A university rehabilitation group fits people who have lost a hand below the elbow, and studies how they control and feel its replacement. It needs a powered, five-fingered prosthetic right hand of adult size. Drives and control must lie inside the hand, because many wearers have a long forearm stump.

Wearers must hold a bottle, pinch a small object, hold a key, point with the index finger and carry a case. Objects are uneven, so the fingers must settle round them. A grasp has to stay when the power is cut. The hand is used indoors and dry, in supervised sessions, and is serviced with hand tools in the group's small workshop.

This is a premium product: function comes before cost. The maker is a precision prototype shop with machining, printing and sheet work, and with suppliers for castings, mouldings, springs, heat treatment, coatings and electronics.

| Need | Target or limit |
|---|---|
| Volume | 3 a year |
| Length, fingers stretched, wrist plug included | 260 mm at most |
| Width across the four knuckles | 95 mm at most |
| Palm thickness, without thumb and supply leads | 55 mm at most |
| Mass without batteries | 530 g at most |
| Case hung in the four fingers, power off | 10 kg, 25 N on each first finger segment |
| Lifted by a moving fingertip | thumb and index 0.3 kg, others 0.1 kg each |
| Push on the pad of a stretched digit | 100 N without damage |
| Closing the empty hand | 2 s at most |
| Thumb swing, from beside the palm to facing the fingers | 100° at least |
| Signals for feedback | every finger joint's angle, each digit's pull, touch on thumb and index |
| Life | 100,000 grasps |
| Supply, from the socket | 12 V, 2 A for drives; 6 V for electronics |
| Wrist | standard quick-disconnect plug for electric hands, M35 x 1 thread |

The designer's answer:

**What the grasps ask for**

Pointing and pinching need a thumb and an index finger that move on their own. The other three fingers mostly close together, but each must stop where the object stops it. The thumb must also swing across the palm. That makes four independent motions.

The case sets the holding load. With 25 N in the middle of a 31 mm first segment, the knuckle sees 25 x 15.5 = 388 N mm. The 100 N push on a stretched digit sets the finger mounts and the thumb's bearings.

**Motors in the palm, tendons in the fingers**

A motor in each finger would save the cables. However, a 13 mm gearmotor strong enough for a digit is 47 mm long, and the longest segment is 31 mm. So the motors go into the palm and pull tendons.

A motor and brake for each digit would give the most freedom, but five 22 mm brakes side by side take 110 mm of a 95 mm palm. I use four motors: thumb, index, the other three fingers together, and thumb swing.

**One digit, used five times**

All digits share segments of 31, 24 and 25 mm, 15 mm in diameter. One tendon runs round free pulleys at all three joints, on radii of 5.7, 4.7 and 3.7 mm. The object therefore decides which joint bends. Closing each joint by 90° takes π/2 x 14.1 = 22 mm of tendon.

Each joint is a fork on a tongue, with a 3 mm stainless pin in two bronze bushes. Shoulders stop it at 0° and 90°. A torsion spring of 0.55 mm wire opens it: 206,000 x 0.55⁴ / (10.8 x 9.2 x 5) = 38 N mm a turn, so its 140° preload gives about 15 N mm. The stretched digit weighs about 10 N mm at the knuckle.

**Thumb and index: a brake that wastes little power**

A self-locking screw would hold the grasp, but at about 25 % efficiency. Pulling 45 N at 13.6 mm/s is 0.6 W, so the screw would need 2.4 W from a 1.1 W motor. Instead, spur gears drive a two-way roller clutch with a capstan of 6.5 mm radius on its output. The motor turns it freely, and a pull from the finger wedges it.

The gearhead's rated 0.29 N m gives 45 N of tendon, and its 0.45 N m peak gives 69 N. The 8.5° wedge needs a friction of tan 4.25° = 0.074, while mineral oil should give 0.09 to 0.12. Holding 1 N m presses each of two rollers with 1 / (2 x 0.0075 x 0.074) = 900 N. Ring and cam are therefore 440C at 58 HRC, with bought bearing rollers.

**Three fingers on one screw**

Here a self-locking M4 screw fits: one motor, one lock. A slider pulls three plungers, each through a compression spring. A balance beam on the slider's 6.2 mm arms would give 8.8 mm of difference at 45° of tilt, and three cords need two beams. The springs give 9 mm, from 8 to 19 N, and then the plunger is solid and the screw holds the finger rigidly.

At the motor's peak the screw pulls 72 x 2π / 0.7 x 0.25 = 160 N, perhaps 215 N with less friction, and one blocked finger can take it all. The 152 N rope of thumb and index would break, so these three have 0.7 mm rope for 360 N.

**Swinging the thumb**

A 1024:1 gearmotor turns the thumb carrier directly through 120°. 100 N on the stretched pad acts 90.5 mm from the axis. The bearings stand 15.8 mm apart, so each sees 573 N. That is no load for a gearhead, so the shaft runs in a bronze bush and a brass bracket. Its 2.94 mm journal bends with 573 x 1.35 / 2.5 = 310 MPa. The shaft is 42CrMo4, which yields at about 750.

**Packing the palm**

Motors lie toward the palm side and their clutches or screw behind them, 18 mm apart. The index motor lies 39 mm to the side of the wrist axis, outside the 63 mm round wrist, so it gets its own plate 19 mm nearer the fingers. The main board covers these three motors and rests on them; the thumb's swing motor lies beside it.

**Making three a year**

No mould pays at this volume. The frame is milled from 7075-T6 as one open tub with a 1.8 mm floor; its main inside corners are rounded for the cutter. Wrist plate and adapter, knuckle brackets, segments and drive plates are milled or turned from the same alloy. Gears are hobbed acetal on knurled hubs. Only the clutch needs hardening, grinding and wire cutting.

Bought parts include gearmotors, bearings, rollers, magnets, sensors, potentiometers, rope, ferrules, screws and the wrist plug.

**Tendons, wires and signals**

Tendons run in 1.6 mm coiled sheaths that bend on 7 mm or more. Each ends on a small cantilever with a strain gauge in the fingertip, and the motors stop at 45 N there. Hall sensors read the 15 bending joints, and an encoder reads the thumb's swing. Fine wires arch over the pins in a side groove, and flat leads go on to the board. Bridge limits of 0.24, 0.24, 0.94 and 0.114 A add up to 1.5 A.

**Assembly and service**

Digits, clutches and slider are built on the bench. The drives go into the frame and are screwed from the back. Then come the collar and the thumb, whose bracket floats on its screws until the shaft has lined it up. Tendons are threaded from the drives, the fingers are fitted from the little one up, and each tendon is swaged outside its bent fingertip. Hollow screws in the three plungers set tendon length through the wrist plate, before the screw's gears cover them. Adapter and board close the hand. Replacing a tendon means swaging a new end.

**Check against the brief**

The model that follows still lacks the stronger thumb and index ropes and the thumb's slip coupling asked for below. No wearer gets the hand before both are in.

- Length: met, 186 + 46 = 232 mm of 260.
- Knuckle width: met, 67 + 7.5 + 8.7 = about 83 mm of 95 with the index finger's wires.
- Palm thickness: met, 26 + 23 = about 49 mm of 55 over the index sheath and the board's leads.
- Mass: missed. The pieces add up to an estimated 600 g. No single piece can give up 70 g, and the slip coupling below adds more: can the group's wearers carry a heavier hand?
- 10 kg case: missed by the index, to be tested on the other three. At mid-segment it needs 388 / 5.7 = 68 N of tendon. At the segment's far end it needs 136 N, close to the index rope's 152. The index therefore needs the 0.7 mm rope too, for 360 / 136 = 2.6 times that pull; its clutch, drum and fingertip have to be worked out to match. Before it breaks, that rope can bring 360 x 0.0065 = 2.3 N m to a clutch worked out for 1 N m.
- Fingertip lift: to be tested. 0.3 kg on a straight index needs about 42 N at the finger, spring and weight included, and some 50 N at the capstan. The bare 0.7 mm rope rubs harder: at a friction of 0.15 through the 130° of the thumb's sheath, it takes 42 x e^(0.15 x 2.27) = 59 N. That is above the rated pull and below the peak. The other three need 17 N each for 0.1 kg, or 17 x 4.2 = 71 N at the screw with the sheaths' friction, between its rated 50 N and its peak of 160 N. A straight finger also curls away from a light press.
- 100 N push: to be tested. The thumb shaft is calculated. A knuckle bracket's two M2 screws sit 6 mm behind its front edge and see 100 x 83 / 6 / 2 = 690 N each, about 330 MPa, so their strength class has to be fixed to suit. The finger joints still have to be worked out.
- Closing: met by calculation, with 2 s allowed: 22 / 13.6 = 1.6 s for thumb and index and 18.5 / 12.6 = 1.5 s for the others, which take only 18.5 of their 22 mm of tendon, so that their tips stay off the board.
- Thumb swing: met, 120° for the 100° asked.
- Signals: met, with 15 joint angles, 5 tendon pulls and two touch pads each on thumb and index, though the little finger's end joint goes only to the interface socket and not to the board's own processor.
- Supply: met, 1.5 A of the 2 A at 12 V, and the electronics run on the 6 V.
- Wrist: met, the adapter takes the M35 x 1 plug.
- Life: to be tested; the acetal gears, the ropes on their small pulleys and the return springs, at about 1,480 MPa when bent by 90°, are the doubts. Tooth stress and the fatigue of rope and spring over 100,000 grasps have to be worked out first.
- Grips: the four motions serve bottle, pinch, key and pointing, but where thumb and fingertips meet isn't shown and has to be worked out.
- Drives and control inside the hand: met, only the batteries lie outside.
- Dry indoor use: no seals are needed, and none guard the drives.
- Service: screws and nipples need only hand drivers and keys; rope ends swaged by hand still need a pull test.
- Volume: met, 3 a year need no moulds. Cost: not costed.

Power off, thumb and index stay locked. The other three can give by up to 9 mm of tendon if the screw stopped before their springs were fully drawn in. The case could then slip out, so in the grip for a case the control runs the screw on until one of the three fingertips reads the 45 N at which the motors stop, or until the motor's encoder shows a stall, and then switches the motor off. The stall can come first: on an even handle all three fingers turn solid together, and at a friction of 0.15 in the sheaths 45 N in each takes 45 x (2 x e^(0.15 x 1.31) + e^(0.15 x 3.84)) = 190 N. A spring alone gives 19 N at most, and drawing in all three takes 3 x 19 = 57 N of the screw's 160 N, so either way at least one plunger is then solid. On an uneven handle one finger turns solid first, and how far the others then give has to be tried. Only gearhead friction holds the thumb's swing, and 0.45 N m / 90.5 mm = 5 N sideways already reaches the gearhead's peak torque. A coupling that slips just below that torque must guard the gearhead; its room between carrier and collar is still to be checked. The grip presses along the swing axis and doesn't turn the thumb, but a full bottle's weight can, so the hold without power must be tried too; if the thumb gives, its swing needs a brake. A locked, slightly bent thumb or index breaks its rope at 152 x 5.7 / 72.5 = 12 N on the tip. The thumb therefore gets the index's stronger rope, with clutch, drum and fingertip to match; the 0.7 mm rope itself would last to 28 N. At the top of the friction range, the clutch may need all the motor's torque to let go, so the first one must be tried.

design.py (build123d, millimetres) builds the pieces and their assembly, and ends with product, the parts list, where each made piece names the folder of its shop programs. Its other words: bodies: what moves as one, the first standing still; joins: how the copies of a body hold; joints: a tree, each at 0 in the pose drawn; stops: copies that meet at the end of a range; couples: gears, screws, belts and cables; followers: pushed along until they touch; springs: their two ends; cables: drawn only; order: each copy with the way it comes from, and how far; show: about six seconds of the product at work; stands: false if it is held, hung or bolted down; mounted: what a wall, door or bench holds; part_of: the larger machine; yearly: how many are made in a year; spec: the ratings, loads, sizes and flows of such a product; drives: what moves each axis; tools: tool points with their payload; tolerances: datums, sizes and fits that matter, by piece. Part 1 of 4:

FILE: design.py
"""SmartHand: a right prosthetic hand with five tendon-driven digits, 16 joints and four motors in the palm."""
from collections import namedtuple
from math import acos, atan2, cos, degrees, hypot, pi, radians, sin, tan

from build123d import *


# The palm: x runs to the wrist, y to the back of the hand, z to the thumb; zero is on the wrist axis, in the frame's end face.
# A digit: X runs to the tip, Y to the palm side, Z along the joint pin to the wire groove; zero is on the joint.
AXIS_HEIGHT = 54.9
LEAD_IN, DRILL_ANGLE, REAMER_ROOM = 0.3, 140, 0.5
PITCH = {1.6: 0.35, 2: 0.4, 2.5: 0.45, 3: 0.5, 4: 0.7, 6: 0.75, 35: 1}
CLEARANCE = {1.6: 1.8, 2: 2.2, 2.5: 2.7}
SUNK_HEAD_D = 4.5  # ISO 10642 M2

# Digits
FINGER_D = 15
FINGER_R = FINGER_D / 2
FIRST_L, MIDDLE_L, END_L = 31, 24, 25
DOME_X = END_L - FINGER_R
DOME_SEAM, TAIL_HOLE_D, GAUGE_HOLE_D, GAUGE_HOLE_AT = 0.15, 1, 1.2, (21, -1.6)
DOME_R = FINGER_R - DOME_SEAM
FLEXION = 90
KNUCKLE_Y = -10
FINGERS = {"index": (-100, 24.5, 7), "middle": (-106, 1.5, -1), "ring": (-96, -20, -7), "little": (-88, -42.5, -7)}  # knuckle x, z and fan angle
POSE = {"thumb": (10, 10, 10), "index": (7, 7, 7), "middle": (30, 15, 15), "ring": (25, 25, 25), "little": (40, 15, 25)}
JOINTS = ("knuckle", "middle", "end")
FORK_HALF, FORK_DEEP, FORK_CORNER_R, CHEEK = 4.4, 5.6, 1.5, 3.6  # the fork is wider on the side of the spring
KNUCKLE_TAIL = 7.7
FORKS = {"knuckle": (KNUCKLE_TAIL, 10, 12), "middle": (CHEEK, 9.5, 11.5), "end": (CHEEK, 8.5, 11.2)}  # tail, root at the back, root on the palm side
TONGUE_R, TONGUE_NECK, TONGUE_HALF, TONGUE_LOW, BOSS_Z = 7.3, 2, 4.3, 2, 5.5
SLIT_HALF, SLIT_DEPTH = 1.1, {"knuckle": 6.5, "middle": 7, "end": 4.8}
SAW_D = 40  # the floor of the end joint's slit keeps the saw's round
GROOVE_HALF, GROOVE_Z = 2.8, 5.6
NOTCH_W, NOTCH_Y = 2.2, 4.6
BOSS_D, SPRING_ROOM_R, LEG_SLOT_L, LEG_SLOT_W = 7.2, 5.7, 7.5, 2.2
PIN_D, PIN_HEAD_D, PIN_END_D, PIN_END_Z = 3, 4, 2.5, -7.2
BUSH_D, BUSH_L, BUSH_SUNK = 4, 3, 0.1
RUNNING, TIGHT, BONDED = 0.04, 0.02, 0.02  # off a running shaft, onto a pressed one, off one that takes retaining compound
TENDON_D, SHEATH_D = 0.61, 1.6
HEAVY_TENDON_D = 0.7  # middle, ring and little finger: each bears the lead screw's whole pull
TENDON_R = {"knuckle": 5.7, "middle": 4.7, "end": 3.7}  # the 0.45 rope bends on 25, 21 and 16 diameters
PULLEY_W, PULLEY_GROOVE_W, PULLEY_RIM, PULLEY_BORE = 2, 1.45, 0.4, 3.05  # the bore leaves room for its anodised skin
# Return spring, stress-relieved: its preload lifts the stretched digit against its weight, the pin's friction and the slack tendon's drag
WIRE_D, COIL_D, COIL_TURNS, COIL_PITCH, COIL_Z, SPRING_PRELOAD = 0.55, 9.2, 5, 0.56, -5.28, 140
LEDGE_Y = -(COIL_D + WIRE_D) / 2
BACK_LEG, FRONT_LEG = 6.3, 11
FIRST_BORE, END_BORE = (6, 21.5), (7, 22)  # diameter, end
TENDON_WAY_D = 1.8
CANTILEVER_D, BLADE_T, BLADE_ROOT, BLADE_TIP, BLADE_SLOT = 4, 1.8, 3.2, -2.8, 1
CANTILEVER_HEAD_D, CANTILEVER_FLATS, CANTILEVER_HEAD_T = 6.5, 5.5, 0.6
FERRULE_D, FERRULE_L, LONG_FERRULE_L = 1.5, 2, 3  # the long one ends the heavy tendons
BEAD_X = (10.8, 17, 12.5)  # where the wires are fixed on each phalanx
PAD_ARC, FOIL_T, COVER_T = 136, 0.3, 1.5
PADS = {"first": (12, 13), "middle": (11.5, 8.8)}  # start, length
# An angle sensor swings from one magnet to the other; they are poled along the pin, in opposite ways: -80 mT open, +45 mT shut
COUNTER_MAGNET, COUNTER_MAGNET_X = (3, 2), 4.5
HALL_X, AMPLIFIER_X = 5.1, 19
AMPLIFIER_L, AMPLIFIER_W, SMALL_BOARD_T, TRIMMER_AT = 14, 5.5, 0.8, (3.35, 0.2)
BASE_L, BRACKET_T, BRACKET_CORNER_R, INDEX_NOTCH_DEPTH = 10.5, 4, 3, 1.5
BASE_SCREW_Y, BASE_SCREW_Z, FOOT_SCREW_Z, BASE_DOWEL_L = 4.5, 3.3, 5, 6
HEEL_L, HEEL_T, HEEL_GAP = 4, 4, 5
SHEATH_SLANT, THUMB_SHEATH_SLANT = 45, 70

# Thumb opposition: Y lies on the axis and points to the motor
THUMB_AT, THUMB_SLANT, THUMB_ARM = (-39, -11.5, 40.5), 42, 18
OPPOSITION, OPPOSED = 120, 18
CARRIER_BACK, CARRIER_HALF, CARRIER_FIN, FIN_TOP, LUG_R, LUG_HALF = 11, 7, 9.3, 2.4, 5, 3.2
COLLAR_D, COLLAR_Y, COLLAR_L, COLLAR_FOOT, COLLAR_FLANGE_T, COLLAR_HUB_D, COLLAR_SCREW_ANGLE = 20.6, 10, 8.5, 14, 1.8, 17, 25
SWITCH, LIMIT_MAGNET, TRIP = (3, 3, 1.1), (2, 1), 2  # a Hall switch trips this far before its magnet is over it
RING_OD, RING_ID, RING_T, RING_SCREW_R, RING_EAR_R, RING_MAGNET_R, RING_MAGNET_ANGLE = 17, 11, 2, 8.6, 3, 8, 166
RING_REBATE, RING_HOLE_D, RING_HOLE_R, RING_HOLE_ANGLE, RING_STUD_ANGLE = (0.6, 0.4), 1.2, 6.7, -90, -135
RING_DOWEL, RING_DOWEL_X, RING_DOWEL_Y, RING_LOBE_D = (2, 5), 8.8, 3.9, 3.6
UPRIGHT_Y, UPRIGHT_T, UPRIGHT_R, SOLE_T, SOLE_X, SOLE_Y = -3.3, 2.5, 2.8, 3.5, (-14, 4), 7.2
ARM_W, ARMS = 3.8, ((-58, 8), (-137, 15.2))  # angle, length
COUPLING_D, THUMB_SHAFT_D, JOURNAL_D, SHOULDER_R = 7, 6, 3, 0.3
COLLAR_BUSH_L, SOLE_FLOAT = 2.5, 0.4  # the bracket floats on its screws until the shaft has lined it up
SOLE_SCREWS = ((-9.5, 4.5, 2), (-11, -0.5, 3), (1, 0, 3))  # x, y, thread
M4_Y = COLLAR_Y + COLLAR_BUSH_L
M4_D, M4_SHAFT_D, M4_SHAFT_L, M4_GEARHEAD_L, M4_MOTOR_L, M4_ENCODER_L = 12, 3, 8, 19.5, 16, 12

# Frame
RIM_Y, SLAB_Y, FLOOR_Y, BACK_Y, BACK_R, TUB_R = 0.5, 5, 22.4, 24.2, 4, 6
LUG_Y, LUG_L, WRIST_HALF, WRIST_R, WRIST_STEP_Y, CUFF_CHAMFER = -17.5, 5.5, 22.5, 36, 2, 1.2
BLOCK_Y, BLOCK_L = -8, 19
SLAB_OUTLINE = [(0, -32), (0, WRIST_R), (-22.5, WRIST_R), (-22.5, 43), (-42, 47.5), (-50, 45), (-65, 30), (-89.5, 32.5), (-92, 12), (-96.7, 10.5),
                (-96.4, -7.5), (-87.5, -9), (-85.2, -27.5), (-80, -30), (-77, -50), (-69, -50), (-64, -42), (-LUG_L - 6, -42)]
TUB_SIDE, GUSSET_Y, GUSSET_L = 24.5, 9, 13  # the side wall flares into the cuff
TUB_OUTLINE = [(14, -4), (14, 62), (-8.5, TUB_SIDE), (-67, TUB_SIDE), (-75, 16), (-75, -27), (-63, -42), (-12, -42)]
POCKET_OUTLINE = [(9, -WRIST_HALF), (9, WRIST_HALF), (-66, WRIST_HALF), (-73, 15), (-73, -26), (-66, -35), (-66, -60), (-LUG_L, -60), (-LUG_L, -WRIST_HALF)]
POCKET_R, SILL_Y, SILL_Z = 3.5, 17.5, -19  # the sill ties the lower lug to the floor
RIM_WINDOW = [(-70, -20), (-70, 17), (-80, 17), (-86, 7), (-86, -3), (-76.5, -9), (-76.5, -20)]
FLOOR_WINDOWS = [(-36.5, 6, 49, 22), (-40, -22, 8, 12)]  # centre x, z, length, width; the index sheath arches from one to the other
FRONT_WINDOWS, FRONT_WINDOW_W, FRONT_WINDOW_X = [(12.5, 18, 7), (12.5, -5, 7), (14.3, -23.5, 11)], 6, -66  # centre y, z, length: for three sheaths
SHEATH_SLOTS, SHEATH_SLOT_W, SHEATH_SLOT_X = {"middle": 8, "ring": 8, "little": 4.5}, 3.6, -15  # lengths, behind the brackets

# Wrist
PLATE_T, WIRE_BUSH_D = 2, 3
SLEEVING_D, HEAT_SHRINK_D = 3, 2  # on the supply wires
ADAPTER_R, ADAPTER_ROOM_R, ADAPTER_FLAT, ADAPTER_ROOF_X, ADAPTER_LUG_X = 31.5, 26, 16.5, 11.5, 18
BODY_R, BODY_X, BODY_CHAMFER, NECK_R, NECK_X, BODY_WALL, BODY_SEAM, NECK_BLEND = 23.5, 26, 1.2, 19, 29.5, 1.8, 0.2, 0.8
WRIST_BOLT_R, WRIST_BOLT_ANGLES, WRIST_SCREW_ANGLES = 29, (60, 80, 100, 120, 240, 260, 280, 300), (60, 120, 240, 260, 300)
PLUG_THREAD = 35  # M35 x 1 of the quick-disconnect wrist plug
PLUG_RING_X, PLUG_BAND_X, CAGE_X, CAGE_END_X, CROWN_X, CAGE_R, CORE_R = 33, 34.3, 36.8, 43.8, 45.8, 17.8, 16.2
CROWN_ROOT = CROWN_X - 2.8
CROWN_FOOT, CROWN_TOP, BALL_HOLE_D = ((10, 1.3), (17, 3.4)), ((10.6, 0.2), (17, 2.4)), 3.2  # radius and half width at both ends of a tooth
BALLS, BALL_X, BALL_D, BALL_R, CROWN_TEETH, SOCKET_R, SOCKET_BORE = 22, 39.6, 4, 16.2, 10, 9, 10.4

# Drives: in a drive's own frame Z points to the fingers, from the inner face of its plate
MODULE, CENTRES, GEAR_W, GEAR_Z, GEAR_BORE, ROOT_ROUND = 0.5, 18, 4, -11, 7, 0.08
CAPSTAN_TEETH, PINION_TEETH, SCREW_TEETH = 35, 40, 32
ToothForm = namedtuple("ToothForm", "pressure_angle shift backlash")
PLAIN_TOOTH, STOUT_TOOTH = ToothForm(20, 0, 0.08), ToothForm(25, 0.5, 0.02)
HUB_D, HUB_L, CLUTCH_HUB_L, HUB_SCREW_EDGE, HUB_FLANGE = 9, 3.5, 3, 1.5, (14.5, 0.5)
GEAR_MAGNET_R, GEAR_MAGNET_ANGLE, GEAR_TRIP = 5.7, -30, 18  # its switches trip so many degrees early, and are bonded where they do
MOTOR_D, MOTOR_PILOT_D, MOTOR_SHAFT_D, MOTOR_SCREW_R, FLAT_DEPTH = 13, 6, 3, 5, 0.4
CAPSTAN_MOTOR_L, SCREW_MOTOR_L = (28, 19), (21, 31, 7)  # gearhead, motor, encoder
M1_AT, M2_AT, M3_AT = (0, -6.5, 12.5), (-19, -9.5, -39), (0, -6.5, -12.3)
M1_SWING, M2_SWING, M1_EAR, M2_EAR = -13, 16, 112, 55  # from +y toward +z: motor to clutch, clutch to sheath
CLUTCH_D, CLUTCH_BORE, CLUTCH_L, CLUTCH_SHAFT_D, CLUTCH_SCREW_R, CLUTCH_SCREW_ANGLES = 22, 15, 10, 5, 9.25, (30, 150, 210, 330)
COVER_FLANGE, COVER_SPIGOT, COVER_NECK_D, COVER_NECK_L = 1, 1.5, 10, 3  # the spigots centre both shafts in the ring, to 0.01
CLUTCH_BEARING, SMALL_BEARING, CAPSTAN_BEARING, BEARING_FLANGE = (5, 8, 2.5), (3, 6, 2.5), (6, 10, 3), (0.6, 0.6)  # MR85, MF63 and MF106; height, width
INPUT_BEARING, INPUT_NECK_D, INPUT_RECESS_D, INPUT_COLLAR_D = CAPSTAN_BEARING, 12, 11.5, 6.8  # a flanged pair carries the clutch's overhung gear
THRUST_BEARING = (3, 8, 3.5)  # F3-8M
BEARING_SEAT = SMALL_BEARING[1] - 0.01  # N7
CLUTCH_IN, CLUTCH_OUT = COVER_FLANGE + COVER_SPIGOT, COVER_FLANGE + CLUTCH_L - COVER_SPIGOT
CLUTCH_END = 2 * COVER_FLANGE + CLUTCH_L
# The clutch runs in ISO VG 10 mineral oil without solid or extreme-pressure additives. Ring and cam are hardened to 58 HRC, and their tracks are finished hard.
# The cam's flanks are eccentric arcs, so the wedge keeps its angle wherever a roller comes to lie.
ROLLER_D, ROLLER_L, ROLLER_ANGLE, WEDGE_ANGLE = 3, 5, 56, 8.5  # DIN 5402-1 rollers
ROLLER_R = (CLUTCH_BORE - ROLLER_D) / 2
DISC_R, DISC_Z, COLLAR_R, COLLAR_T = 7.4, 3.9, 2.9, 0.2
END_FLOAT, CAM_BOSS = 0.3, (4, 0.1)  # between the cam's boss and the input's disc, 0.05 to 0.55 as the five lengths come out
TOOTH_Z, TOOTH_SLANT, ROLLER_PLAY, LUG_PLAY = 8.9, 40, 0.7, 3  # a tooth turns so many degrees to its roller, and so many to the cam's lug
CAM_R, CAM_FLATS, CAM_LUG_W, CAM_LUG_R, OUTPUT_Z = 4.7, 7.8, 3.1, 7.2, 22  # the roller springs lie over the flats
ROLLER_SPRING = (0.2, 2, 5, 5)  # wire, outside, coils, free length
CAPSTAN_R, CAPSTAN_Z, CAPSTAN_END, DRUM_Z, DRUM_W, DRUM_FLANGE_R, DRUM_FLANGE_T = 6.5, 15.2, 25.6, 20.2, 2.4, 7.1, 0.8
POT_PLATE_Z, POT_Z, LEG_HALF, LEG_X, LEG_R, EAR_Y = 26.5, 32, 6.6, 5.5, 7.5, 8.3
POT_D, POT_L, POT_BUSH_D, POT_BUSH_L, POT_SHAFT_D, POT_PIN_L = 13, 8, 6, 2, 3, 1.5
CAPSTAN_BEARING_Z = POT_PLATE_Z - BEARING_FLANGE[1]
M2_PLATE_R, M2_FOOT_L, M2_FOOT_T, M2_FOOT_HALF = 9.5, 7, 3.3, 6.5
END_PLATE_X, END_PLATE_T = -62, 4
LEAD_D, THREAD_L, LOCK_NUT_L, THRUST_SEAT = 4, 42, 3.2, 1
SLIDER_D, SLIDER_L, SLIDER_WALL, SLIDER_OPEN_X, SLIDER_DRAWN = 18.8, 14, 1.5, -54.5, 6.2
TENDON_TRAVEL = round(radians(FLEXION) * sum(TENDON_R.values()))  # 22: from open to the stops of all three joints
FIST_TRAVEL = 18.5  # here the plungers land on the wrist plate: however the joints share it, the fingertips stay 2 mm off the main board's parts
NUT_D, NUT_L, NUT_FLANGE = 6, 8, (7.4, 1)
PLUNGER_R, PLUNGER_ANGLES, SPRING_BORE, ACCESS_D = 6.2, (0, 120, 240), 5, 3.2
ROD_R, ROD_ANGLES, ROD_D, ROD_HOLE = 7, (60, 300), 2.5, 2.55
DIFFERENTIAL_SPRING, SPRING_FITTED = (0.6, 4.8, 14.5, 28), 21.5  # wire, outside, coils, free length: 8 N fitted, 19 N at its stop
SLEEVE_D, SLEEVE_BORE, SLEEVE_STUB, SLEEVE_FLANGE, SLEEVE_L = 3, 1.4, (2.5, 3), (4, 1), SLIDER_WALL + SPRING_FITTED
KEYHOLE_PLAY, KEYHOLE_CORNER_R = 0.1, 0.6
CUP_D, CUP_FLANGE, CUP_THREAD_L = 4.5, (5.8, 1), 8.5
CUP_L = -SLIDER_OPEN_X - SLEEVE_L - FIST_TRAVEL
NIPPLE_D, NIPPLE_L, NIPPLE_SLOT, NIPPLE_SEAT, NIPPLE_SUNK = 3, 5, (1, 0.8), 4, 1.5
PLUNGER_STROKE = SLEEVE_L - SLIDER_L  # then the screw pulls a blocked finger rigidly
SLIDER_STROKE = FIST_TRAVEL + PLUNGER_STROKE - 0.5  # 27: an empty fist loads only the springs

# Main board
BOARD_Y, BOARD_T = -17, 1
BOARD_SCREW = (-14, 31)
STAND_OFF_AT, STAND_OFF_D, STAND_OFF_L, STAND_OFF_THREAD_L, FOOT_SHOULDER_Y = (END_PLATE_X - END_PLATE_T / 2, -27), 4.35, 5, 4, -1
RESTS = [(x, motor[2]) for motor, places in ((M1_AT, (-5, -44)), (M3_AT, (-5, -33, -56.5))) for x in places]
TAPE, TAPES_X = (8, 4, 1), (-27, -50)  # on the index motor
BOARD_OUTLINE = [(-70.5, -45), (-21, -45), (-21, -22), (-0.5, -22), (-0.5, 21), (-9.5, 21), (-9.5, 36), (-19, 36), (-19, 21), (-42, 21), (-54, 16), (-70.5, 1)]
BOARD_CORNER_R, BOARD_ROUNDED = 1, (2, 5, 8)
Socket = namedtuple("Socket", "x z faces ways under", defaults=(False,))  # faces: degrees from +x toward +z
SOCKETS = {"M1": Socket(-10.4, 18.4, 90, 6), "M1 M4 limits": Socket(-35.7, 18.2, 90, 6), "M2": Socket(-30.3, -42.1, 270, 6), "M2 M3 limits": Socket(-45, -42.1, 270, 6),
           "12 V": Socket(-33.5, -27.5, 0, 4), "6 V": Socket(-13.8, -18.9, 270, 3),
           "M3": Socket(-67, -13.5, 180, 6, True), "M4": Socket(-59, 0, 180, 6, True)}  # Molex PicoBlade, 1.25 pitch
FLAT_SOCKETS = {"thumb": Socket(-23, 16.6, 90, 8), "index": Socket(-48, 11, 180, 8), "middle": Socket(-56.5, 5.2, 180, 6), "ring": Socket(-25.6, -22.4, 0, 6),
                "little": Socket(-25.6, -32.2, 0, 6), "interface": Socket(-5.2, -8.2, 0, 40)}  # FFC, 0.5 pitch

UP, DOWN = (0, 0, 1), (0, 0, -1)
Bore = namedtuple("Bore", "at along d depth kind mouth", defaults=("drill", 0))  # kind: drill, ream, flat or tap; mouth: diameter of its chamfer


def polar(r, angle):
    return r * cos(radians(angle)), r * sin(radians(angle))


def reamed(at, along, d, depth):
    return Bore(at, along, d, depth, "ream", d + 2 * LEAD_IN)


def core_depth(hole):
    """A tapped hole is drilled two pitches deeper than its thread."""
    return hole.depth + 2 * PITCH[hole.d]


def pilot(hole):
    """The drill for a hole: the tap's core, a little under the reamer, or the hole's own size."""
    return round({"tap": hole.d - PITCH.get(hole.d, 0), "ream": round(hole.d - (0.1 if hole.d < 3 else 0.2), 1)}.get(hole.kind, hole.d), 2)


def pilot_end(hole):
    """What the drill leaves under a blind reamed hole on the Z axis."""
    r, way = pilot(hole) / 2, hole.along[2]
    z = hole.at[2] + way * hole.depth
    spin([(r, z), (r, z + way * REAMER_ROOM)], [(0, z), (0, z + way * (REAMER_ROOM + r / tan(radians(DRILL_ANGLE / 2))))], Mode.SUBTRACT)


def sink(holes):
    """Cuts the holes into the part that is being built."""
    tools = []
    for hole in holes:
        mouth = Plane(hole.at, z_dir=hole.along)
        tools.append(Solid.make_cylinder(hole.d / 2, hole.depth, mouth))
        if hole.kind == "tap":
            tools.append(Solid.make_cylinder(pilot(hole) / 2, core_depth(hole), mouth))
        if hole.mouth:
            tools.append(Solid.make_cone(hole.mouth / 2, hole.d / 2 - 0.1, (hole.mouth - hole.d) / 2 + 0.1, mouth))
    for tool in tools:
        add(tool, mode=Mode.SUBTRACT)


def slab(x0, x1, y0, y1, z0, z1, mode=Mode.ADD):
    with Locations((x0, y0, z0)):
        Box(x1 - x0, y1 - y0, z1 - z0, align=Align.MIN, mode=mode)


def barrel(d, z0, z1, mode=Mode.ADD):
    with Locations((0, 0, z0)):
        Cylinder(d / 2, z1 - z0, align=(Align.CENTER, Align.CENTER, Align.MIN), mode=mode)


def strip(x0, x1, y0, y1, mode=Mode.ADD):
    with Locations((x0, y0)):
        Rectangle(x1 - x0, y1 - y0, align=Align.MIN, mode=mode)


def outline(points, plane=Plane.XY, radius=0):
    """A sketch through the points, with its corners rounded."""
    area = sum(a[0] * b[1] - b[0] * a[1] for a, b in zip(points, points[1:] + points[:1]))
    with BuildSketch(plane) as sketch:
        Polygon(*(points if area > 0 else points[::-1]), align=None)
        if radius:
            fillet(sketch.vertices(), radius)
    return sketch.sketch


def spin(outside, inside=None, mode=Mode.ADD):
    """Revolves (radius, z) profiles about Z; both run the same way."""
    inside = inside or [(0, outside[0][1]), (0, outside[-1][1])]
    revolve(outline(outside + inside[::-1], Plane.XZ), Axis.Z, mode=mode)


def chamfered(d, z0, z1, first=LEAD_IN, last=LEAD_IN):
    """The profile of a round length from z0 to z1. Negative chamfers open a bore."""
    r, way = d / 2, 1 if z1 > z0 else -1
    start = [(r - first, z0), (r, z0 + way * abs(first))] if first else [(r, z0)]
    return start + ([(r, z1 - way * abs(last)), (r - last, z1)] if last else [(r, z1)])


def near(items, *points):
    return [min(items, key=lambda item: (item.center() - Vector(*point)).length) for point in points]


def plan(y):
    """The plane at y in which (x, z) are drawn; it extrudes toward the palm side."""
    return Plane.XZ.offset(-y)


# ---------------------------------------------------------------- digits

FORK_HOLES = [reamed((0, 0, GROOVE_Z), DOWN, PIN_HEAD_D, GROOVE_Z - FORK_HALF), Bore((0, 0, -FORK_DEEP), DOWN, PIN_END_D, FINGER_R - FORK_DEEP, "ream")]
CANTILEVER_SEAT = reamed((DOME_X, 0, GROOVE_Z), DOWN, CANTILEVER_D, GROOVE_Z - 2.5)
FIRST_TENDON_WAY = Bore((FORKS["knuckle"][2], 5.1, 0), (1, 0, 0), TENDON_WAY_D, 15)
MIDDLE_TENDON_WAY = Bore((FORKS["middle"][2], 4.1, 0), (1, 0, 0), TENDON_WAY_D, 10)
GAUGE_HOLE = Bore((*GAUGE_HOLE_AT, GROOVE_Z), DOWN, GAUGE_HOLE_D, GROOVE_Z - 2)  # the strain gauge's two wires are potted in it
TAIL_HOLE = Bore((END_L, 0, 0), (-1, 0, 0), TAIL_HOLE_D, END_L - END_BORE[1])  # for the tendon's tail
BASE_HOLES = [*(Bore((-BASE_L, BASE_SCREW_Y, z), (1, 0, 0), 2, 4.7, "tap") for z in (-BASE_SCREW_Z, BASE_SCREW_Z)),
              Bore((-BASE_L, BASE_SCREW_Y, 0), (1, 0, 0), 2, BASE_DOWEL_L / 2, "ream")]
BRACKET_BACK, BRACKET_FOOT = -BASE_L - BRACKET_T, KNUCKLE_Y - RIM_Y
BRACKET_HOLES = [*(Bore((BRACKET_BACK, BASE_SCREW_Y, z), (1, 0, 0), CLEARANCE[2], BRACKET_T) for z in (-BASE_SCREW_Z, BASE_SCREW_Z)),
                 Bore((BRACKET_BACK, BASE_SCREW_Y, 0), (1, 0, 0), 2, BRACKET_T, "ream")]
FOOT_HOLES = [Bore((BRACKET_BACK - HEEL_L / 2, BRACKET_FOOT, z), (0, 1, 0), 2, HEEL_T, "tap") for z in (-FOOT_SCREW_Z, FOOT_SCREW_Z)]


def tongue_hole(x):
    return reamed((x, 0, TONGUE_HALF), DOWN, BUSH_D, TONGUE_HALF + BOSS_Z)


def counter_magnet_seat(x):
    return Bore((x + COUNTER_MAGNET_X, 0, TONGUE_HALF), DOWN, COUNTER_MAGNET[0] + 0.1, COUNTER_MAGNET[1] + 0.1, "flat")


def tendon_line(slant, back):
    """The point so far back from the knuckle pulley on a tendon that comes in at that slant, and its direction."""
    way = Vector(*polar(1, slant))
    return Vector(*polar(TENDON_R["knuckle"], 90 + slant)) - way * back, way


def sheath_seat(slant, back, seat):
    at, way = tendon_line(slant, back)
    return [Bore(tuple(at), tuple(way), SHEATH_D + 0.1, seat, "flat"), Bore(tuple(at), tuple(way), 1, back - 1.5)]


BASE_SHEATH_BACK, THUMB_SHEATH_BACK, BASE_SEAT, THUMB_SEAT = 10.2, 12.4, 4.5, 4
BASE_SHEATH = sheath_seat(SHEATH_SLANT, BASE_SHEATH_BACK, BASE_SEAT)
THUMB_SHEATH = sheath_seat(THUMB_SHEATH_SLANT, THUMB_SHEATH_BACK, THUMB_SEAT)
SIGHT_HOLE = Bore(tendon_line(THUMB_SHEATH_SLANT, 10.5)[0] + (0, 0, BOSS_Z), DOWN, 1, BOSS_Z)  # it shows whether the sheath is home


def round_bar(x0, x1, d=FINGER_D, mode=Mode.ADD):
    with Locations(Plane.YZ):
        barrel(d, x0, x1, mode)


def wire_groove():
    slab(-20, 45, -GROOVE_HALF, GROOVE_HALF, GROOVE_Z, 10, Mode.SUBTRACT)


def fork(joint):
    """Two cheeks whose tails stop the joint open and whose palm edges stop it shut; the spring's leg lies on the ledge between them."""
    tail, root, palm = FORKS[joint]
    with BuildSketch() as relief:
        strip(-tail - 1, palm, 0, 10)
        with Locations((-tail + CHEEK, 0)):
            Circle(CHEEK, mode=Mode.SUBTRACT)
        strip(-tail + CHEEK, palm, -1, CHEEK, Mode.SUBTRACT)
    extrude(relief.sketch, 10, both=True, mode=Mode.SUBTRACT)
    for end, depth in ((palm, -15), (root, 5)):
        gap = [(-12, -FORK_DEEP), (end, -FORK_DEEP), (end, FORK_HALF), (-12, FORK_HALF)]
        extrude(outline(gap, plan(LEDGE_Y), FORK_CORNER_R), depth, mode=Mode.SUBTRACT)
    sink(FORK_HOLES)


def spring_room(x):
    """The gap beside the tongue, round the spring's boss, with a slot for its back leg."""
    with BuildSketch(Plane.XY.offset(-TONGUE_LOW)) as room:
        strip(x - CHEEK, x + 11, -11, 11)
        with Locations((x, 0)):
            Circle(SPRING_ROOM_R)
        with Locations((x - LEG_SLOT_L / 2, LEDGE_Y + LEG_SLOT_W / 2)):
            SlotOverall(LEG_SLOT_L, LEG_SLOT_W)
        with Locations((x, 0)):
            Circle(BOSS_D / 2, mode=Mode.SUBTRACT)
    extrude(room.sketch, -8, mode=Mode.SUBTRACT)


def tongue_flanks(x, joint):
    """Room for the next fork's cheeks, the spring, the pulley and the magnets."""
    with BuildSketch(Plane.XY.offset(TONGUE_HALF)) as cheek:
        strip(x - CHEEK, x + 11, -11, 11)
        if joint == "knuckle":
            strip(x - KNUCKLE_TAIL, x, -11, CHEEK)
            fillet(near(cheek.vertices(), (x - KNUCKLE_TAIL, CHEEK)), 2)
    extrude(cheek.sketch, 5, mode=Mode.SUBTRACT)
    extrude(cheek.sketch.moved(Pos(0, 0, -TONGUE_HALF - BOSS_Z)), -5, mode=Mode.SUBTRACT)
    spring_room(x)
    if joint == "end":
        with Locations((x - SLIT_DEPTH[joint] + SAW_D / 2, 0)):
            barrel(SAW_D, -SLIT_HALF, SLIT_HALF, Mode.SUBTRACT)
    else:
        slab(x - SLIT_DEPTH[joint], x + 11, -11, 11, -SLIT_HALF, SLIT_HALF, Mode.SUBTRACT)
    slab(x - NOTCH_W / 2, x + NOTCH_W / 2, NOTCH_Y, 11, 0, 6, Mode.SUBTRACT)
    sink([tongue_hole(x), counter_magnet_seat(x)])


def tongue(x, joint):
    with BuildSketch() as waste:
        strip(x - TONGUE_NECK, x + 11, -11, 11)
        with Locations((x, 0)):
            Circle(TONGUE_R, mode=Mode.SUBTRACT)
    extrude(waste.sketch, 10, both=True, mode=Mode.SUBTRACT)
    tongue_flanks(x, joint)


def make_finger_base():
    with BuildPart() as base:
        round_bar(-BASE_L, FINGER_R)
        tongue(0, "knuckle")
        wire_groove()
        sink(BASE_HOLES + BASE_SHEATH)
    return base.part


def make_first_phalanx():
    with BuildPart() as phalanx:
        round_bar(-KNUCKLE_TAIL, FIRST_L + FINGER_R)
        wire_groove()
        fork("knuckle")
        tongue(FIRST_L, "middle")
        round_bar(0, FIRST_BORE[1], FIRST_BORE[0], Mode.SUBTRACT)
        sink([FIRST_TENDON_WAY])
    return phalanx.part


def make_middle_phalanx():
    with BuildPart() as phalanx:
        round_bar(-CHEEK, MIDDLE_L + FINGER_R)
        wire_groove()
        fork("middle")
        tongue(MIDDLE_L, "end")
        sink([MIDDLE_TENDON_WAY])
    return phalanx.part


def make_end_phalanx():
    with BuildPart() as phalanx:
        with BuildSketch():
            with BuildLine():
                Polyline((END_L, 0), (-CHEEK, 0), (-CHEEK, FINGER_R), (END_L - DOME_R, FINGER_R), (END_L - DOME_R, DOME_R))
                RadiusArc((END_L - DOME_R, DOME_R), (END_L, 0), DOME_R)
            make_face()
        revolve(axis=Axis.X)
        wire_groove()
        fork("end")
        round_bar(0, END_BORE[1], END_BORE[0], Mode.SUBTRACT)
        sink([CANTILEVER_SEAT, GAUGE_HOLE, TAIL_HOLE])
    return phalanx.part


def knuckle_bracket(notched):
    with BuildPart() as bracket:
        with BuildSketch(Plane.YZ.offset(BRACKET_BACK)) as face:
            strip(BRACKET_FOOT, FINGER_R, -FINGER_R, FINGER_R)
            fillet(face.vertices().group_by(Axis.X)[-1], BRACKET_CORNER_R)
            with Locations((-4.7, 0)):
                SlotOverall(8, 2.2, mode=Mode.SUBTRACT)  # the sheath's way
        extrude(amount=BRACKET_T)
        with BuildSketch(Plane.YZ.offset(BRACKET_BACK)):
            strip(BRACKET_FOOT, BRACKET_FOOT + HEEL_T, -FINGER_R, FINGER_R)
            strip(BRACKET_FOOT, 0, -HEEL_GAP / 2, HEEL_GAP / 2, Mode.SUBTRACT)
        extrude(amount=-HEEL_L)
        if notched:
            with BuildSketch(Plane.YZ.offset(BRACKET_BACK)):
                with Locations((FINGER_R, 0)):
                    SlotOverall(11, 2.4)
            extrude(amount=INDEX_NOTCH_DEPTH, mode=Mode.SUBTRACT)
        sink(BRACKET_HOLES + FOOT_HOLES)
    return bracket.part


def make_knuckle_bracket():
    return knuckle_bracket(False)


def make_index_bracket():
    return knuckle_bracket(True)


PIN_PROFILE = (chamfered(PIN_END_D + TIGHT, PIN_END_Z, -FORK_DEEP, LEAD_IN, 0) + chamfered(PIN_D - RUNNING, -FORK_DEEP, FORK_HALF, 0, 0)
               + chamfered(PIN_HEAD_D + TIGHT, FORK_HALF, GROOVE_Z, 0, 0.2))


def make_joint_pin():
    with BuildPart() as pin:
        spin(PIN_PROFILE)
    return pin.part


BUSH_PROFILE = chamfered(BUSH_D + TIGHT, 0, BUSH_L, 0.2, 0)
BUSH_BORE = Bore((0, 0, 0), UP, PIN_D, BUSH_L, "ream")


def make_joint_bush():
    with BuildPart() as bush:
        spin(BUSH_PROFILE)
        sink([BUSH_BORE])
    return bush.part


def pulley_diameters(joint):
    """Over the rims, and at the bottom of the groove."""
    return 2 * (TENDON_R[joint] + PULLEY_RIM), round(2 * TENDON_R[joint] - TENDON_D, 1)


def pulley(joint):
    rim, groove = pulley_diameters(joint)
    with BuildPart() as wheel:
        Cylinder(rim / 2, PULLEY_W)
        with BuildSketch():
            Circle(rim)
            Circle(groove / 2, mode=Mode.SUBTRACT)
        extrude(amount=PULLEY_GROOVE_W / 2, both=True, mode=Mode.SUBTRACT)
        Hole(PULLEY_BORE / 2)
    return wheel.part


def make_knuckle_pulley():
    return pulley("knuckle")


def make_middle_pulley():
    return pulley("middle")


def make_end_pulley():
    return pulley("end")


def spring_rise(angle):
    return COIL_PITCH * (COIL_TURNS + angle / 360)


def make_return_spring(angle):
    """The one torsion spring of all joints, as it sits in a joint that is bent by this angle."""
    with BuildPart() as spring:
        barrel(COIL_D + WIRE_D + 0.04, COIL_Z - WIRE_D / 2 - 0.02, COIL_Z + spring_rise(angle) + WIRE_D / 2 + 0.02)
        barrel(COIL_D - WIRE_D - 0.04, -FINGER_R, 0, Mode.SUBTRACT)
        with Locations(Plane((0, -COIL_D / 2, COIL_Z), z_dir=(-1, 0, 0)), Rot(0, 0, angle) * Plane((0, -COIL_D / 2, COIL_Z + spring_rise(angle)), z_dir=(1, 0, 0)).location) as legs:
            places = legs.locations
        for place, length in zip(places, (BACK_LEG, FRONT_LEG)):
            with Locations(place):
                barrel(WIRE_D, 0, length)
    return spring.part


CANTILEVER_TOP = GROOVE_Z + CANTILEVER_HEAD_T
CANTILEVER_PROFILE = chamfered(CANTILEVER_D + 2 * TIGHT, BLADE_TIP, GROOVE_Z, LEAD_IN, 0) + chamfered(CANTILEVER_HEAD_D, GROOVE_Z, CANTILEVER_TOP, 0, 0)
SLOT_END = 0.4


def make_cantilever():
    """The tendon's ferrule lies behind the slotted blade, and a strain gauge reads its bending: 250 MPa at the clutch's 150 N.
    The blade spans the fingertip's bore, so a slack tendon stays in it; the head's flats lie in the wire groove and line the slot up."""
    with BuildPart() as cantilever:
        spin(CANTILEVER_PROFILE)
        slab(-4, 4, -CANTILEVER_FLATS / 2, CANTILEVER_FLATS / 2, BLADE_TIP, CANTILEVER_TOP, Mode.INTERSECT)
        slab(BLADE_T / 2, 3, -3, 3, BLADE_TIP, BLADE_ROOT, Mode.SUBTRACT)
        slab(-3, -BLADE_T / 2, -3, 3, BLADE_TIP, BLADE_ROOT, Mode.SUBTRACT)
        slab(-3, 3, -BLADE_SLOT / 2, BLADE_SLOT / 2, BLADE_TIP, SLOT_END, Mode.SUBTRACT)
    return cantilever.part


def pad_shell(radius, thickness, start, length, arc):
    with BuildPart() as shell:
        section = Plane.XY.rotated((-arc / 2, 0, 0))
        revolve(outline([(start, radius), (start + length, radius), (start + length, radius + thickness), (start, radius + thickness)], section), Axis.X, arc)
    return shell.part


def make_touch_foil(link):
    return pad_shell(FINGER_R, FOIL_T, *PADS[link], PAD_ARC)


def make_touch_cover(link):
    return pad_shell(FINGER_R + FOIL_T, COVER_T, *PADS[link], PAD_ARC)


def make_amplifier_board():
    with BuildPart() as board:
        with BuildSketch():
            RectangleRounded(AMPLIFIER_L, AMPLIFIER_W, 0.8)
        extrude(amount=SMALL_BOARD_T)
    return board.part


# ---------------------------------------------------------------- thumb opposition

RIM_Z = THUMB_AT[1] - RIM_Y
CARRIER_HOLES = [reamed((-THUMB_ARM, LUG_HALF, 0), (0, -1, 0), THUMB_SHAFT_D, 2 * LUG_HALF), Bore((RING_SCREW_R - THUMB_ARM, FINGER_R, 0), (0, -1, 0), 2, 3.7, "tap"),
                 *(Bore((RING_DOWEL_X - THUMB_ARM, FINGER_R, z), (0, -1, 0), RING_DOWEL[0], RING_DOWEL[1] - RING_T, "ream") for z in (-RING_DOWEL_Y, RING_DOWEL_Y))]
CARRIER_SET_SCREW = Bore((-THUMB_ARM - LUG_R, 0, 0), (1, 0, 0), 2, LUG_R - THUMB_SHAFT_D / 2 + 0.5, "tap")
CARRIER_CHAMFERS = (1.5, 3.5)  # palm side, back


def make_thumb_carrier():
    with BuildPart() as carrier:
        with BuildSketch(Plane.YZ.offset(-CARRIER_BACK)) as flange:
            strip(-CARRIER_FIN, FINGER_R, -CARRIER_HALF, CARRIER_HALF)
            chamfer(flange.vertices().group_by(Axis.X)[-1], CARRIER_CHAMFERS[0])
            chamfer(flange.vertices().group_by(Axis.X)[0], CARRIER_CHAMFERS[1])
        extrude(amount=CARRIER_BACK - CHEEK)
        slab(-KNUCKLE_TAIL, 0, -11, -TONGUE_R, FIN_TOP, 11, Mode.SUBTRACT)
        slab(-KNUCKLE_TAIL, 0, -11, -TONGUE_R, -11, -TONGUE_LOW, Mode.SUBTRACT)
        with BuildSketch():
            Circle(TONGUE_R)
            strip(-KNUCKLE_TAIL, 0, -TONGUE_R, TONGUE_R)
        extrude(amount=BOSS_Z, both=True)
        with BuildSketch(Plane.XY.offset(-TONGUE_LOW)):
            with Locations((0, TONGUE_R - CARRIER_FIN)):
                Circle(TONGUE_R)
            strip(-KNUCKLE_TAIL, 0, -CARRIER_FIN, 0)
            strip(0, TONGUE_R, TONGUE_R - CARRIER_FIN, 0)
        extrude(amount=TONGUE_LOW + FIN_TOP)
        with BuildSketch(Plane.XZ):
            with Locations((-THUMB_ARM, 0)):
                Circle(LUG_R)
            strip(-THUMB_ARM, -CARRIER_BACK, -LUG_R, LUG_R)
        extrude(amount=LUG_HALF, both=True)
        tongue_flanks(0, "knuckle")
        wire_groove()
        sink(CARRIER_HOLES + [CARRIER_SET_SCREW, SIGHT_HOLE] + THUMB_SHEATH)
    return carrier.part

THUMB_SHAFT_END, COUPLING_END = UPRIGHT_Y - UPRIGHT_T, M4_Y - 0.2
THUMB_SHAFT_PROFILE = (chamfered(JOURNAL_D - 1.5 * RUNNING, THUMB_SHAFT_END, UPRIGHT_Y + 0.1, LEAD_IN, 0) + chamfered(THUMB_SHAFT_D - RUNNING / 2, UPRIGHT_Y + 0.1, LUG_HALF, 0.2, 0)
                       + chamfered(COUPLING_D - 0.75 * RUNNING, LUG_HALF, COUPLING_END, 0, LEAD_IN))
THUMB_SHOULDERS = [THUMB_SHAFT_PROFILE[2], THUMB_SHAFT_PROFILE[5]]
THUMB_SHAFT_HOLES = [reamed((0, 0, COUPLING_END), DOWN, M4_SHAFT_D, M4_SHAFT_L - 0.1), Bore((-COUPLING_D / 2, 0, 6.5), (1, 0, 0), 2, (COUPLING_D - M4_SHAFT_D) / 2 + 0.5, "tap")]
THUMB_FLAT_X, THUMB_FLAT_HALF = FLAT_DEPTH - THUMB_SHAFT_D / 2, 1.6


def make_thumb_shaft():
    with BuildPart() as shaft:
        with BuildSketch(Plane.XZ) as section:
            add(outline(THUMB_SHAFT_PROFILE + [(0, COUPLING_END), (0, THUMB_SHAFT_END)]))
            fillet(near(section.vertices(), *THUMB_SHOULDERS), SHOULDER_R)
        revolve(axis=Axis.Z)
        slab(-3, THUMB_FLAT_X, -3, 3, -THUMB_FLAT_HALF, THUMB_FLAT_HALF, Mode.SUBTRACT)
        sink(THUMB_SHAFT_HOLES)
        pilot_end(THUMB_SHAFT_HOLES[0])
    return shaft.part


SOLE_HOLES = [Bore((x, y, RIM_Z + SOLE_T), DOWN, d, SOLE_T, "tap") for x, y, d in SOLE_SCREWS]
UPRIGHT_SEAT = reamed((0, UPRIGHT_Y, 0), (0, -1, 0), JOURNAL_D, UPRIGHT_T)


def make_thumb_bracket():
    """A brass pillow block: the thumb shaft's journal runs in it."""
    with BuildPart() as bracket:
        with BuildSketch(plan(UPRIGHT_Y)):
            Circle(UPRIGHT_R)
            for angle, length in ARMS:
                with Locations(Rot(0, 0, angle) * Pos(length / 2, 0)):
                    SlotCenterToCenter(length, ARM_W)
            strip(SOLE_X[0], SOLE_X[0] + 7, RIM_Z, RIM_Z + SOLE_T)
            strip(SOLE_X[1] - 3, SOLE_X[1], RIM_Z, RIM_Z + 5)
            strip(-20, 20, RIM_Z - 5, RIM_Z, Mode.SUBTRACT)
        extrude(amount=UPRIGHT_T)
        slab(*SOLE_X, UPRIGHT_Y, SOLE_Y, RIM_Z, RIM_Z + SOLE_T)
        sink(SOLE_HOLES + [UPRIGHT_SEAT])
    return bracket.part


COLLAR_MIDDLE = COLLAR_Y + COLLAR_L / 2
COLLAR_BORE = reamed((0, COLLAR_Y + COLLAR_L, 0), (0, -1, 0), M4_D, COLLAR_L)
COLLAR_FOOT_HOLES = [Bore((x, COLLAR_MIDDLE, RIM_Z), UP, 2, 4.5, "tap") for x in (-4.5, 4.5)]
COLLAR_SCREW_WAY = Vector(1, 0, 0).rotate(Axis.Y, -COLLAR_SCREW_ANGLE)
COLLAR_SET_SCREW = Bore(COLLAR_SCREW_WAY * COLLAR_HUB_D / 2 + (0, M4_Y + 2, 0), -COLLAR_SCREW_WAY, 2.5, (COLLAR_HUB_D - M4_D) / 2 + 0.3, "tap")  # it bears on the gearhead's solid front flange
TRIP_ANGLE = round(degrees(TRIP / RING_MAGNET_R))
COLLAR_SWITCH_ANGLES = (OPPOSITION + TRIP_ANGLE - RING_MAGNET_ANGLE, -TRIP_ANGLE - RING_MAGNET_ANGLE)  # opposed, flat
SWITCH_SLOT_W, SWITCH_SLOT_DEPTH = SWITCH[0] + 0.2, SWITCH[2] + 0.1


def make_motor_collar():
    """The step lets the bent thumb pass; the two slots in its face take the limit switches."""
    with BuildPart() as collar:
        with BuildSketch(plan(COLLAR_Y + COLLAR_L)):
            Circle(COLLAR_HUB_D / 2)
            strip(-COLLAR_FOOT / 2, COLLAR_FOOT / 2, RIM_Z, 0)
        extrude(amount=COLLAR_L)
        with BuildSketch(plan(COLLAR_Y + COLLAR_FLANGE_T)):
            Circle(COLLAR_D / 2)
        extrude(amount=COLLAR_FLANGE_T)
        with BuildSketch(plan(COLLAR_Y + SWITCH_SLOT_DEPTH)):
            for angle in COLLAR_SWITCH_ANGLES:
                with Locations(Rot(0, 0, angle)):
                    strip(0, COLLAR_D, -SWITCH_SLOT_W / 2, SWITCH_SLOT_W / 2)
        extrude(amount=SWITCH_SLOT_DEPTH, mode=Mode.SUBTRACT)
        sink([COLLAR_BORE, COLLAR_SET_SCREW] + COLLAR_FOOT_HOLES)
    return collar.part


COLLAR_BUSH_PROFILE = chamfered(M4_D + 1.5 * TIGHT, 0, COLLAR_BUSH_L, 0, LEAD_IN)
COLLAR_BUSH_BORE = reamed((0, 0, 0), UP, COUPLING_D, COLLAR_BUSH_L)


def make_collar_bush():
    """The thumb shaft's second bearing: it keeps the grip's load off the gearhead, which shares its bore in the collar."""
    with BuildPart() as bush:
        spin(COLLAR_BUSH_PROFILE)
        sink([COLLAR_BUSH_BORE])
    return bush.part


RING_HOLES = [Bore((RING_SCREW_R, 0, RING_T), DOWN, CLEARANCE[2], RING_T, "drill", SUNK_HEAD_D), Bore((*polar(RING_MAGNET_R, RING_MAGNET_ANGLE), RING_T), DOWN, 2, RING_T, "ream"),
              Bore((*polar(RING_HOLE_R, RING_HOLE_ANGLE), RING_T), DOWN, RING_HOLE_D, RING_T), Bore((*polar(RING_HOLE_R, RING_STUD_ANGLE), 0), UP, 1.6, RING_T, "tap")]
RING_DOWEL_HOLES = [Bore((RING_DOWEL_X, y, RING_T), DOWN, RING_DOWEL[0], RING_T, "ream") for y in (-RING_DOWEL_Y, RING_DOWEL_Y)]


def make_magnet_ring():
    """Two dowels centre it on the opposition axis and clock its limit magnet; the screw only clamps it."""
    with BuildPart() as ring:
        for z, radius in ((0, RING_OD / 2 - RING_REBATE[0]), (RING_REBATE[1], RING_OD / 2)):
            with BuildSketch(Plane.XY.offset(z)):
                Circle(radius)
                with Locations((RING_SCREW_R, 0)):
                    Circle(RING_EAR_R)
                with Locations((RING_DOWEL_X, 0)):
                    SlotCenterToCenter(2 * RING_DOWEL_Y, RING_LOBE_D, 90)
                with Locations(polar(RING_MAGNET_R, RING_MAGNET_ANGLE)):
                    Circle(2)
                Circle(RING_ID / 2, mode=Mode.SUBTRACT)
            extrude(amount=RING_T - z)
        sink(RING_HOLES + RING_DOWEL_HOLES)
    return ring.part


# ---------------------------------------------------------------- places

def facing_fingers(at, angle=0):
    """A drive's frame: Z toward the fingers, X turned from +y toward +z by the angle."""
    return Plane(at, x_dir=(0, *polar(1, angle)), z_dir=(-1, 0, 0)).location


def beside(at, angle):
    return Vector(at) + Vector(0, *polar(CENTRES, angle))


def link_frames(base, angles):
    """The base and the three phalanges of a digit."""
    frames = [base]
    for length, angle in zip((0, FIRST_L, MIDDLE_L), angles):
        frames.append(frames[-1] * Pos(length, 0, 0) * Rot(0, 0, angle))
    return frames


def spot(frame, *point):
    return (frame * Pos(*point)).position


def heading(frame, *way):
    return spot(frame, *way) - frame.position


OPPOSITION_AXIS = Plane(THUMB_AT, x_dir=(-sin(radians(THUMB_SLANT)), 0, cos(radians(THUMB_SLANT))), z_dir=(0, -1, 0)).location
THUMB_TURNED = OPPOSITION_AXIS * Rot(0, -OPPOSED, 0)
BASES = {"thumb": THUMB_TURNED * Pos(THUMB_ARM, 0, 0),
         **{name: Pos(x, KNUCKLE_Y, z) * Rot(0, fan, 0) * Rot(0, 0, 180) for name, (x, z, fan) in FINGERS.items()}}
LINKS = {name: link_frames(base, POSE[name]) for name, base in BASES.items()}
MOTORS = {"thumb": facing_fingers(M1_AT, M1_SWING), "index": facing_fingers(M2_AT, M2_SWING), "screw": facing_fingers(M3_AT)}
CLUTCHES = {"thumb": facing_fingers(beside(M1_AT, M1_SWING), M1_EAR), "index": facing_fingers(beside(M2_AT, M2_SWING), M2_EAR)}
SCREW_AXIS = facing_fingers(beside(M3_AT, 0), 180)
SLIDER_FRONT = -SLIDER_OPEN_X - SLIDER_DRAWN
SLIDER = SCREW_AXIS * Pos(0, 0, SLIDER_FRONT)


def holes_in(frame, holes):
    return [hole._replace(at=tuple(spot(frame, *hole.at)), along=tuple(heading(frame, *hole.along))) for hole in holes]


# ---------------------------------------------------------------- capstan drives

def involute(teeth, form, radius):
    """Half a tooth's angle at this radius."""
    pitch_r, pressure = MODULE * teeth / 2, radians(form.pressure_angle)
    roll = acos(min(pitch_r * cos(pressure) / radius, 1))
    thickness = MODULE * (pi / 2 + 2 * form.shift * tan(pressure)) - form.backlash
    return degrees(thickness / (2 * pitch_r) + tan(pressure) - pressure - tan(roll) + roll)


def tip_radius(teeth, form):
    return MODULE * (teeth / 2 + 1 + form.shift)


def gear(teeth, form=PLAIN_TOOTH):
    tip_r = tip_radius(teeth, form)
    root_r = tip_r - 2.25 * MODULE
    radii = (root_r + ROOT_ROUND, tip_r - MODULE, tip_r)
    with BuildPart() as wheel:
        with BuildSketch():
            with BuildLine():
                for k in range(teeth):
                    rising, falling, following = ([polar(r, 360 * n / teeth + side * involute(teeth, form, r)) for r in radii] for n, side in ((k, -1), (k, 1), (k + 1, -1)))
                    ThreePointArc(*rising)
                    Line(rising[-1], falling[-1])
                    ThreePointArc(*falling[::-1])
                    ThreePointArc(falling[0], polar(root_r, 360 * (k + 0.5) / teeth), following[0])
            make_face()
            Circle(GEAR_BORE / 2, mode=Mode.SUBTRACT)
        extrude(amount=GEAR_W)
        sink([reamed((0, 0, GEAR_W), DOWN, GEAR_BORE, GEAR_W)])
    return wheel.part


def make_capstan_gear():
    return gear(CAPSTAN_TEETH, STOUT_TOOTH)


def make_motor_gear():
    return gear(PINION_TEETH)


def make_screw_gear():
    return gear(SCREW_TEETH)


GEAR_MAGNET_HOLE = Bore((*polar(GEAR_MAGNET_R, GEAR_MAGNET_ANGLE), GEAR_W), UP, LIMIT_MAGNET[0] + 0.05, HUB_FLANGE[1])


def hub_profile(length, flanged):
    flange = chamfered(HUB_FLANGE[0], GEAR_W, GEAR_W + HUB_FLANGE[1], 0, 0) if flanged else []
    return chamfered(GEAR_BORE + 0.08, 0, GEAR_W, LEAD_IN, 0) + flange + chamfered(HUB_D, GEAR_W + HUB_FLANGE[1] * flanged, GEAR_W + length, 0, 0.2)


def hub_set_screw(bore, length):
    return Bore((HUB_D / 2, 0, GEAR_W + length - HUB_SCREW_EDGE), (-1, 0, 0), 2, (HUB_D - bore) / 2 + 0.5, "tap")


def hub(bore, length, flanged):
    """The gear is pressed onto its knurled spigot; a hole in the flange places the limit magnet on the gear's face."""
    with BuildPart() as part:
        spin(hub_profile(length, flanged), chamfered(bore, 0, GEAR_W + length, 0, -LEAD_IN))
        sink([hub_set_screw(bore, length)] + [GEAR_MAGNET_HOLE] * flanged)
    return part.part


def make_motor_hub():
    return hub(MOTOR_SHAFT_D, HUB_L, True)


def make_clutch_hub():
    return hub(CLUTCH_SHAFT_D, CLUTCH_HUB_L, False)


def clutch_screw_holes(z, depth, kind="drill"):
    return [Bore((*polar(CLUTCH_SCREW_R, angle), z), UP, 1.6 if kind == "tap" else CLEARANCE[1.6], depth, kind) for angle in CLUTCH_SCREW_ANGLES]


COVER_RIM = chamfered(CLUTCH_D, 0, COVER_FLANGE, 0, 0) + chamfered(CLUTCH_BORE - RUNNING / 2, COVER_FLANGE, CLUTCH_IN, 0, 0.2)
COVER_OUTSIDE = chamfered(COVER_NECK_D - RUNNING, -COVER_NECK_L, 0, LEAD_IN, 0) + COVER_RIM
BEARING_Z = CLUTCH_IN - 2 * CLUTCH_BEARING[2]
COVER_INSIDE = chamfered(7.2, -COVER_NECK_L, BEARING_Z, 0, 0) + chamfered(CLUTCH_BEARING[1], BEARING_Z, CLUTCH_IN, 0, -LEAD_IN)  # H7: the outer rings slide in


def make_clutch_cover():
    with BuildPart() as cover:
        spin(COVER_OUTSIDE, COVER_INSIDE)
        sink(clutch_screw_holes(0, COVER_FLANGE))
    return cover.part


INPUT_SHOULDER_Z = GEAR_Z + GEAR_W + CLUTCH_HUB_L
INPUT_BEARING_Z = INPUT_SHOULDER_Z + COLLAR_T
INPUT_SEAT = (INPUT_BEARING_Z + BEARING_FLANGE[1], CLUTCH_IN - BEARING_FLANGE[1])
INPUT_COVER_OUTSIDE = chamfered(INPUT_NECK_D - RUNNING, INPUT_SEAT[0], 0, LEAD_IN, 0) + COVER_RIM
INPUT_COVER_INSIDE = chamfered(INPUT_BEARING[1], *INPUT_SEAT, -0.2, -0.2) + chamfered(INPUT_RECESS_D, INPUT_SEAT[1], CLUTCH_IN, 0, 0)  # H7


def make_input_cover():
    """One bore seats both bearings of the input shaft; their flanges locate it each way."""
    with BuildPart() as cover:
        spin(INPUT_COVER_OUTSIDE, INPUT_COVER_INSIDE)
        sink(clutch_screw_holes(0, COVER_FLANGE))
    return cover.part


RING_OUTSIDE = chamfered(CLUTCH_D, 0, CLUTCH_L, 0.2, 0.2)
RING_INSIDE = chamfered(CLUTCH_BORE, 0, CLUTCH_L, -LEAD_IN, -0.2)


def make_clutch_ring():
    with BuildPart() as ring:
        spin(RING_OUTSIDE, RING_INSIDE)
        sink(clutch_screw_holes(0, CLUTCH_L))
    return ring.part


def mirrored_angles(angle):
    return angle, 180 - angle, 180 + angle, -angle


INPUT_PROFILE = (chamfered(CLUTCH_SHAFT_D - BONDED, GEAR_Z, INPUT_SHOULDER_Z, LEAD_IN, 0) + chamfered(INPUT_BEARING[0] - BONDED, INPUT_SHOULDER_Z, CLUTCH_IN, 0.15, 0)
                 + chamfered(INPUT_COLLAR_D, CLUTCH_IN, CLUTCH_IN + COLLAR_T, 0, 0) + chamfered(2 * DISC_R, CLUTCH_IN + COLLAR_T, TOOTH_Z, 0, 0))
SHAFT_FLAT_END = GEAR_Z + GEAR_W + HUB_L


def make_clutch_input():
    """Its four teeth push the rollers out of their wedges, with slanted faces that lift them off the ring, and then drive the cam by its lugs."""
    with BuildSketch() as tooth:
        Circle(DISC_R)
        with Locations(Rot(0, 0, LUG_PLAY)):
            strip(0, CLUTCH_BORE, CAM_LUG_W / 2, CLUTCH_BORE, Mode.INTERSECT)
        with Locations(Rot(0, 0, ROLLER_ANGLE - ROLLER_PLAY) * Pos(ROLLER_R, 0) * Rot(0, 0, TOOTH_SLANT - 90)):
            strip(ROLLER_D / 2, CLUTCH_BORE, -CLUTCH_BORE, CLUTCH_BORE, Mode.INTERSECT)
        mirror(about=Plane.XZ)
        mirror(about=Plane.YZ)
    with BuildPart() as shaft:
        spin(INPUT_PROFILE)
        barrel(CLUTCH_BORE, DISC_Z, TOOTH_Z, Mode.SUBTRACT)
        with BuildSketch(Plane.XY.offset(DISC_Z)):
            add(tooth.sketch)
        extrude(amount=TOOTH_Z - DISC_Z, dir=UP)
        slab(CLUTCH_SHAFT_D / 2 - FLAT_DEPTH, 3, -3, 3, GEAR_Z, INPUT_SHOULDER_Z, Mode.SUBTRACT)
    return shaft.part


CAM_Z = (DISC_Z + END_FLOAT + CAM_BOSS[1], CLUTCH_OUT - COLLAR_T)
FLANK_R = ROLLER_R / cos(radians(WEDGE_ANGLE)) - ROLLER_D / 2
FLANK_X, FLANK_Y = polar(ROLLER_R * tan(radians(WEDGE_ANGLE)), ROLLER_ANGLE - 90)  # the centre of the first flank
CAM_PROFILE = (chamfered(CAM_BOSS[0], DISC_Z + END_FLOAT, CAM_Z[0], 0, 0) + chamfered(2 * CAM_LUG_R, *CAM_Z, 0, 0) + chamfered(2 * COLLAR_R, CAM_Z[1], CLUTCH_OUT, 0, 0)
               + chamfered(CLUTCH_SHAFT_D - BONDED, CLUTCH_OUT, OUTPUT_Z, 0, LEAD_IN))
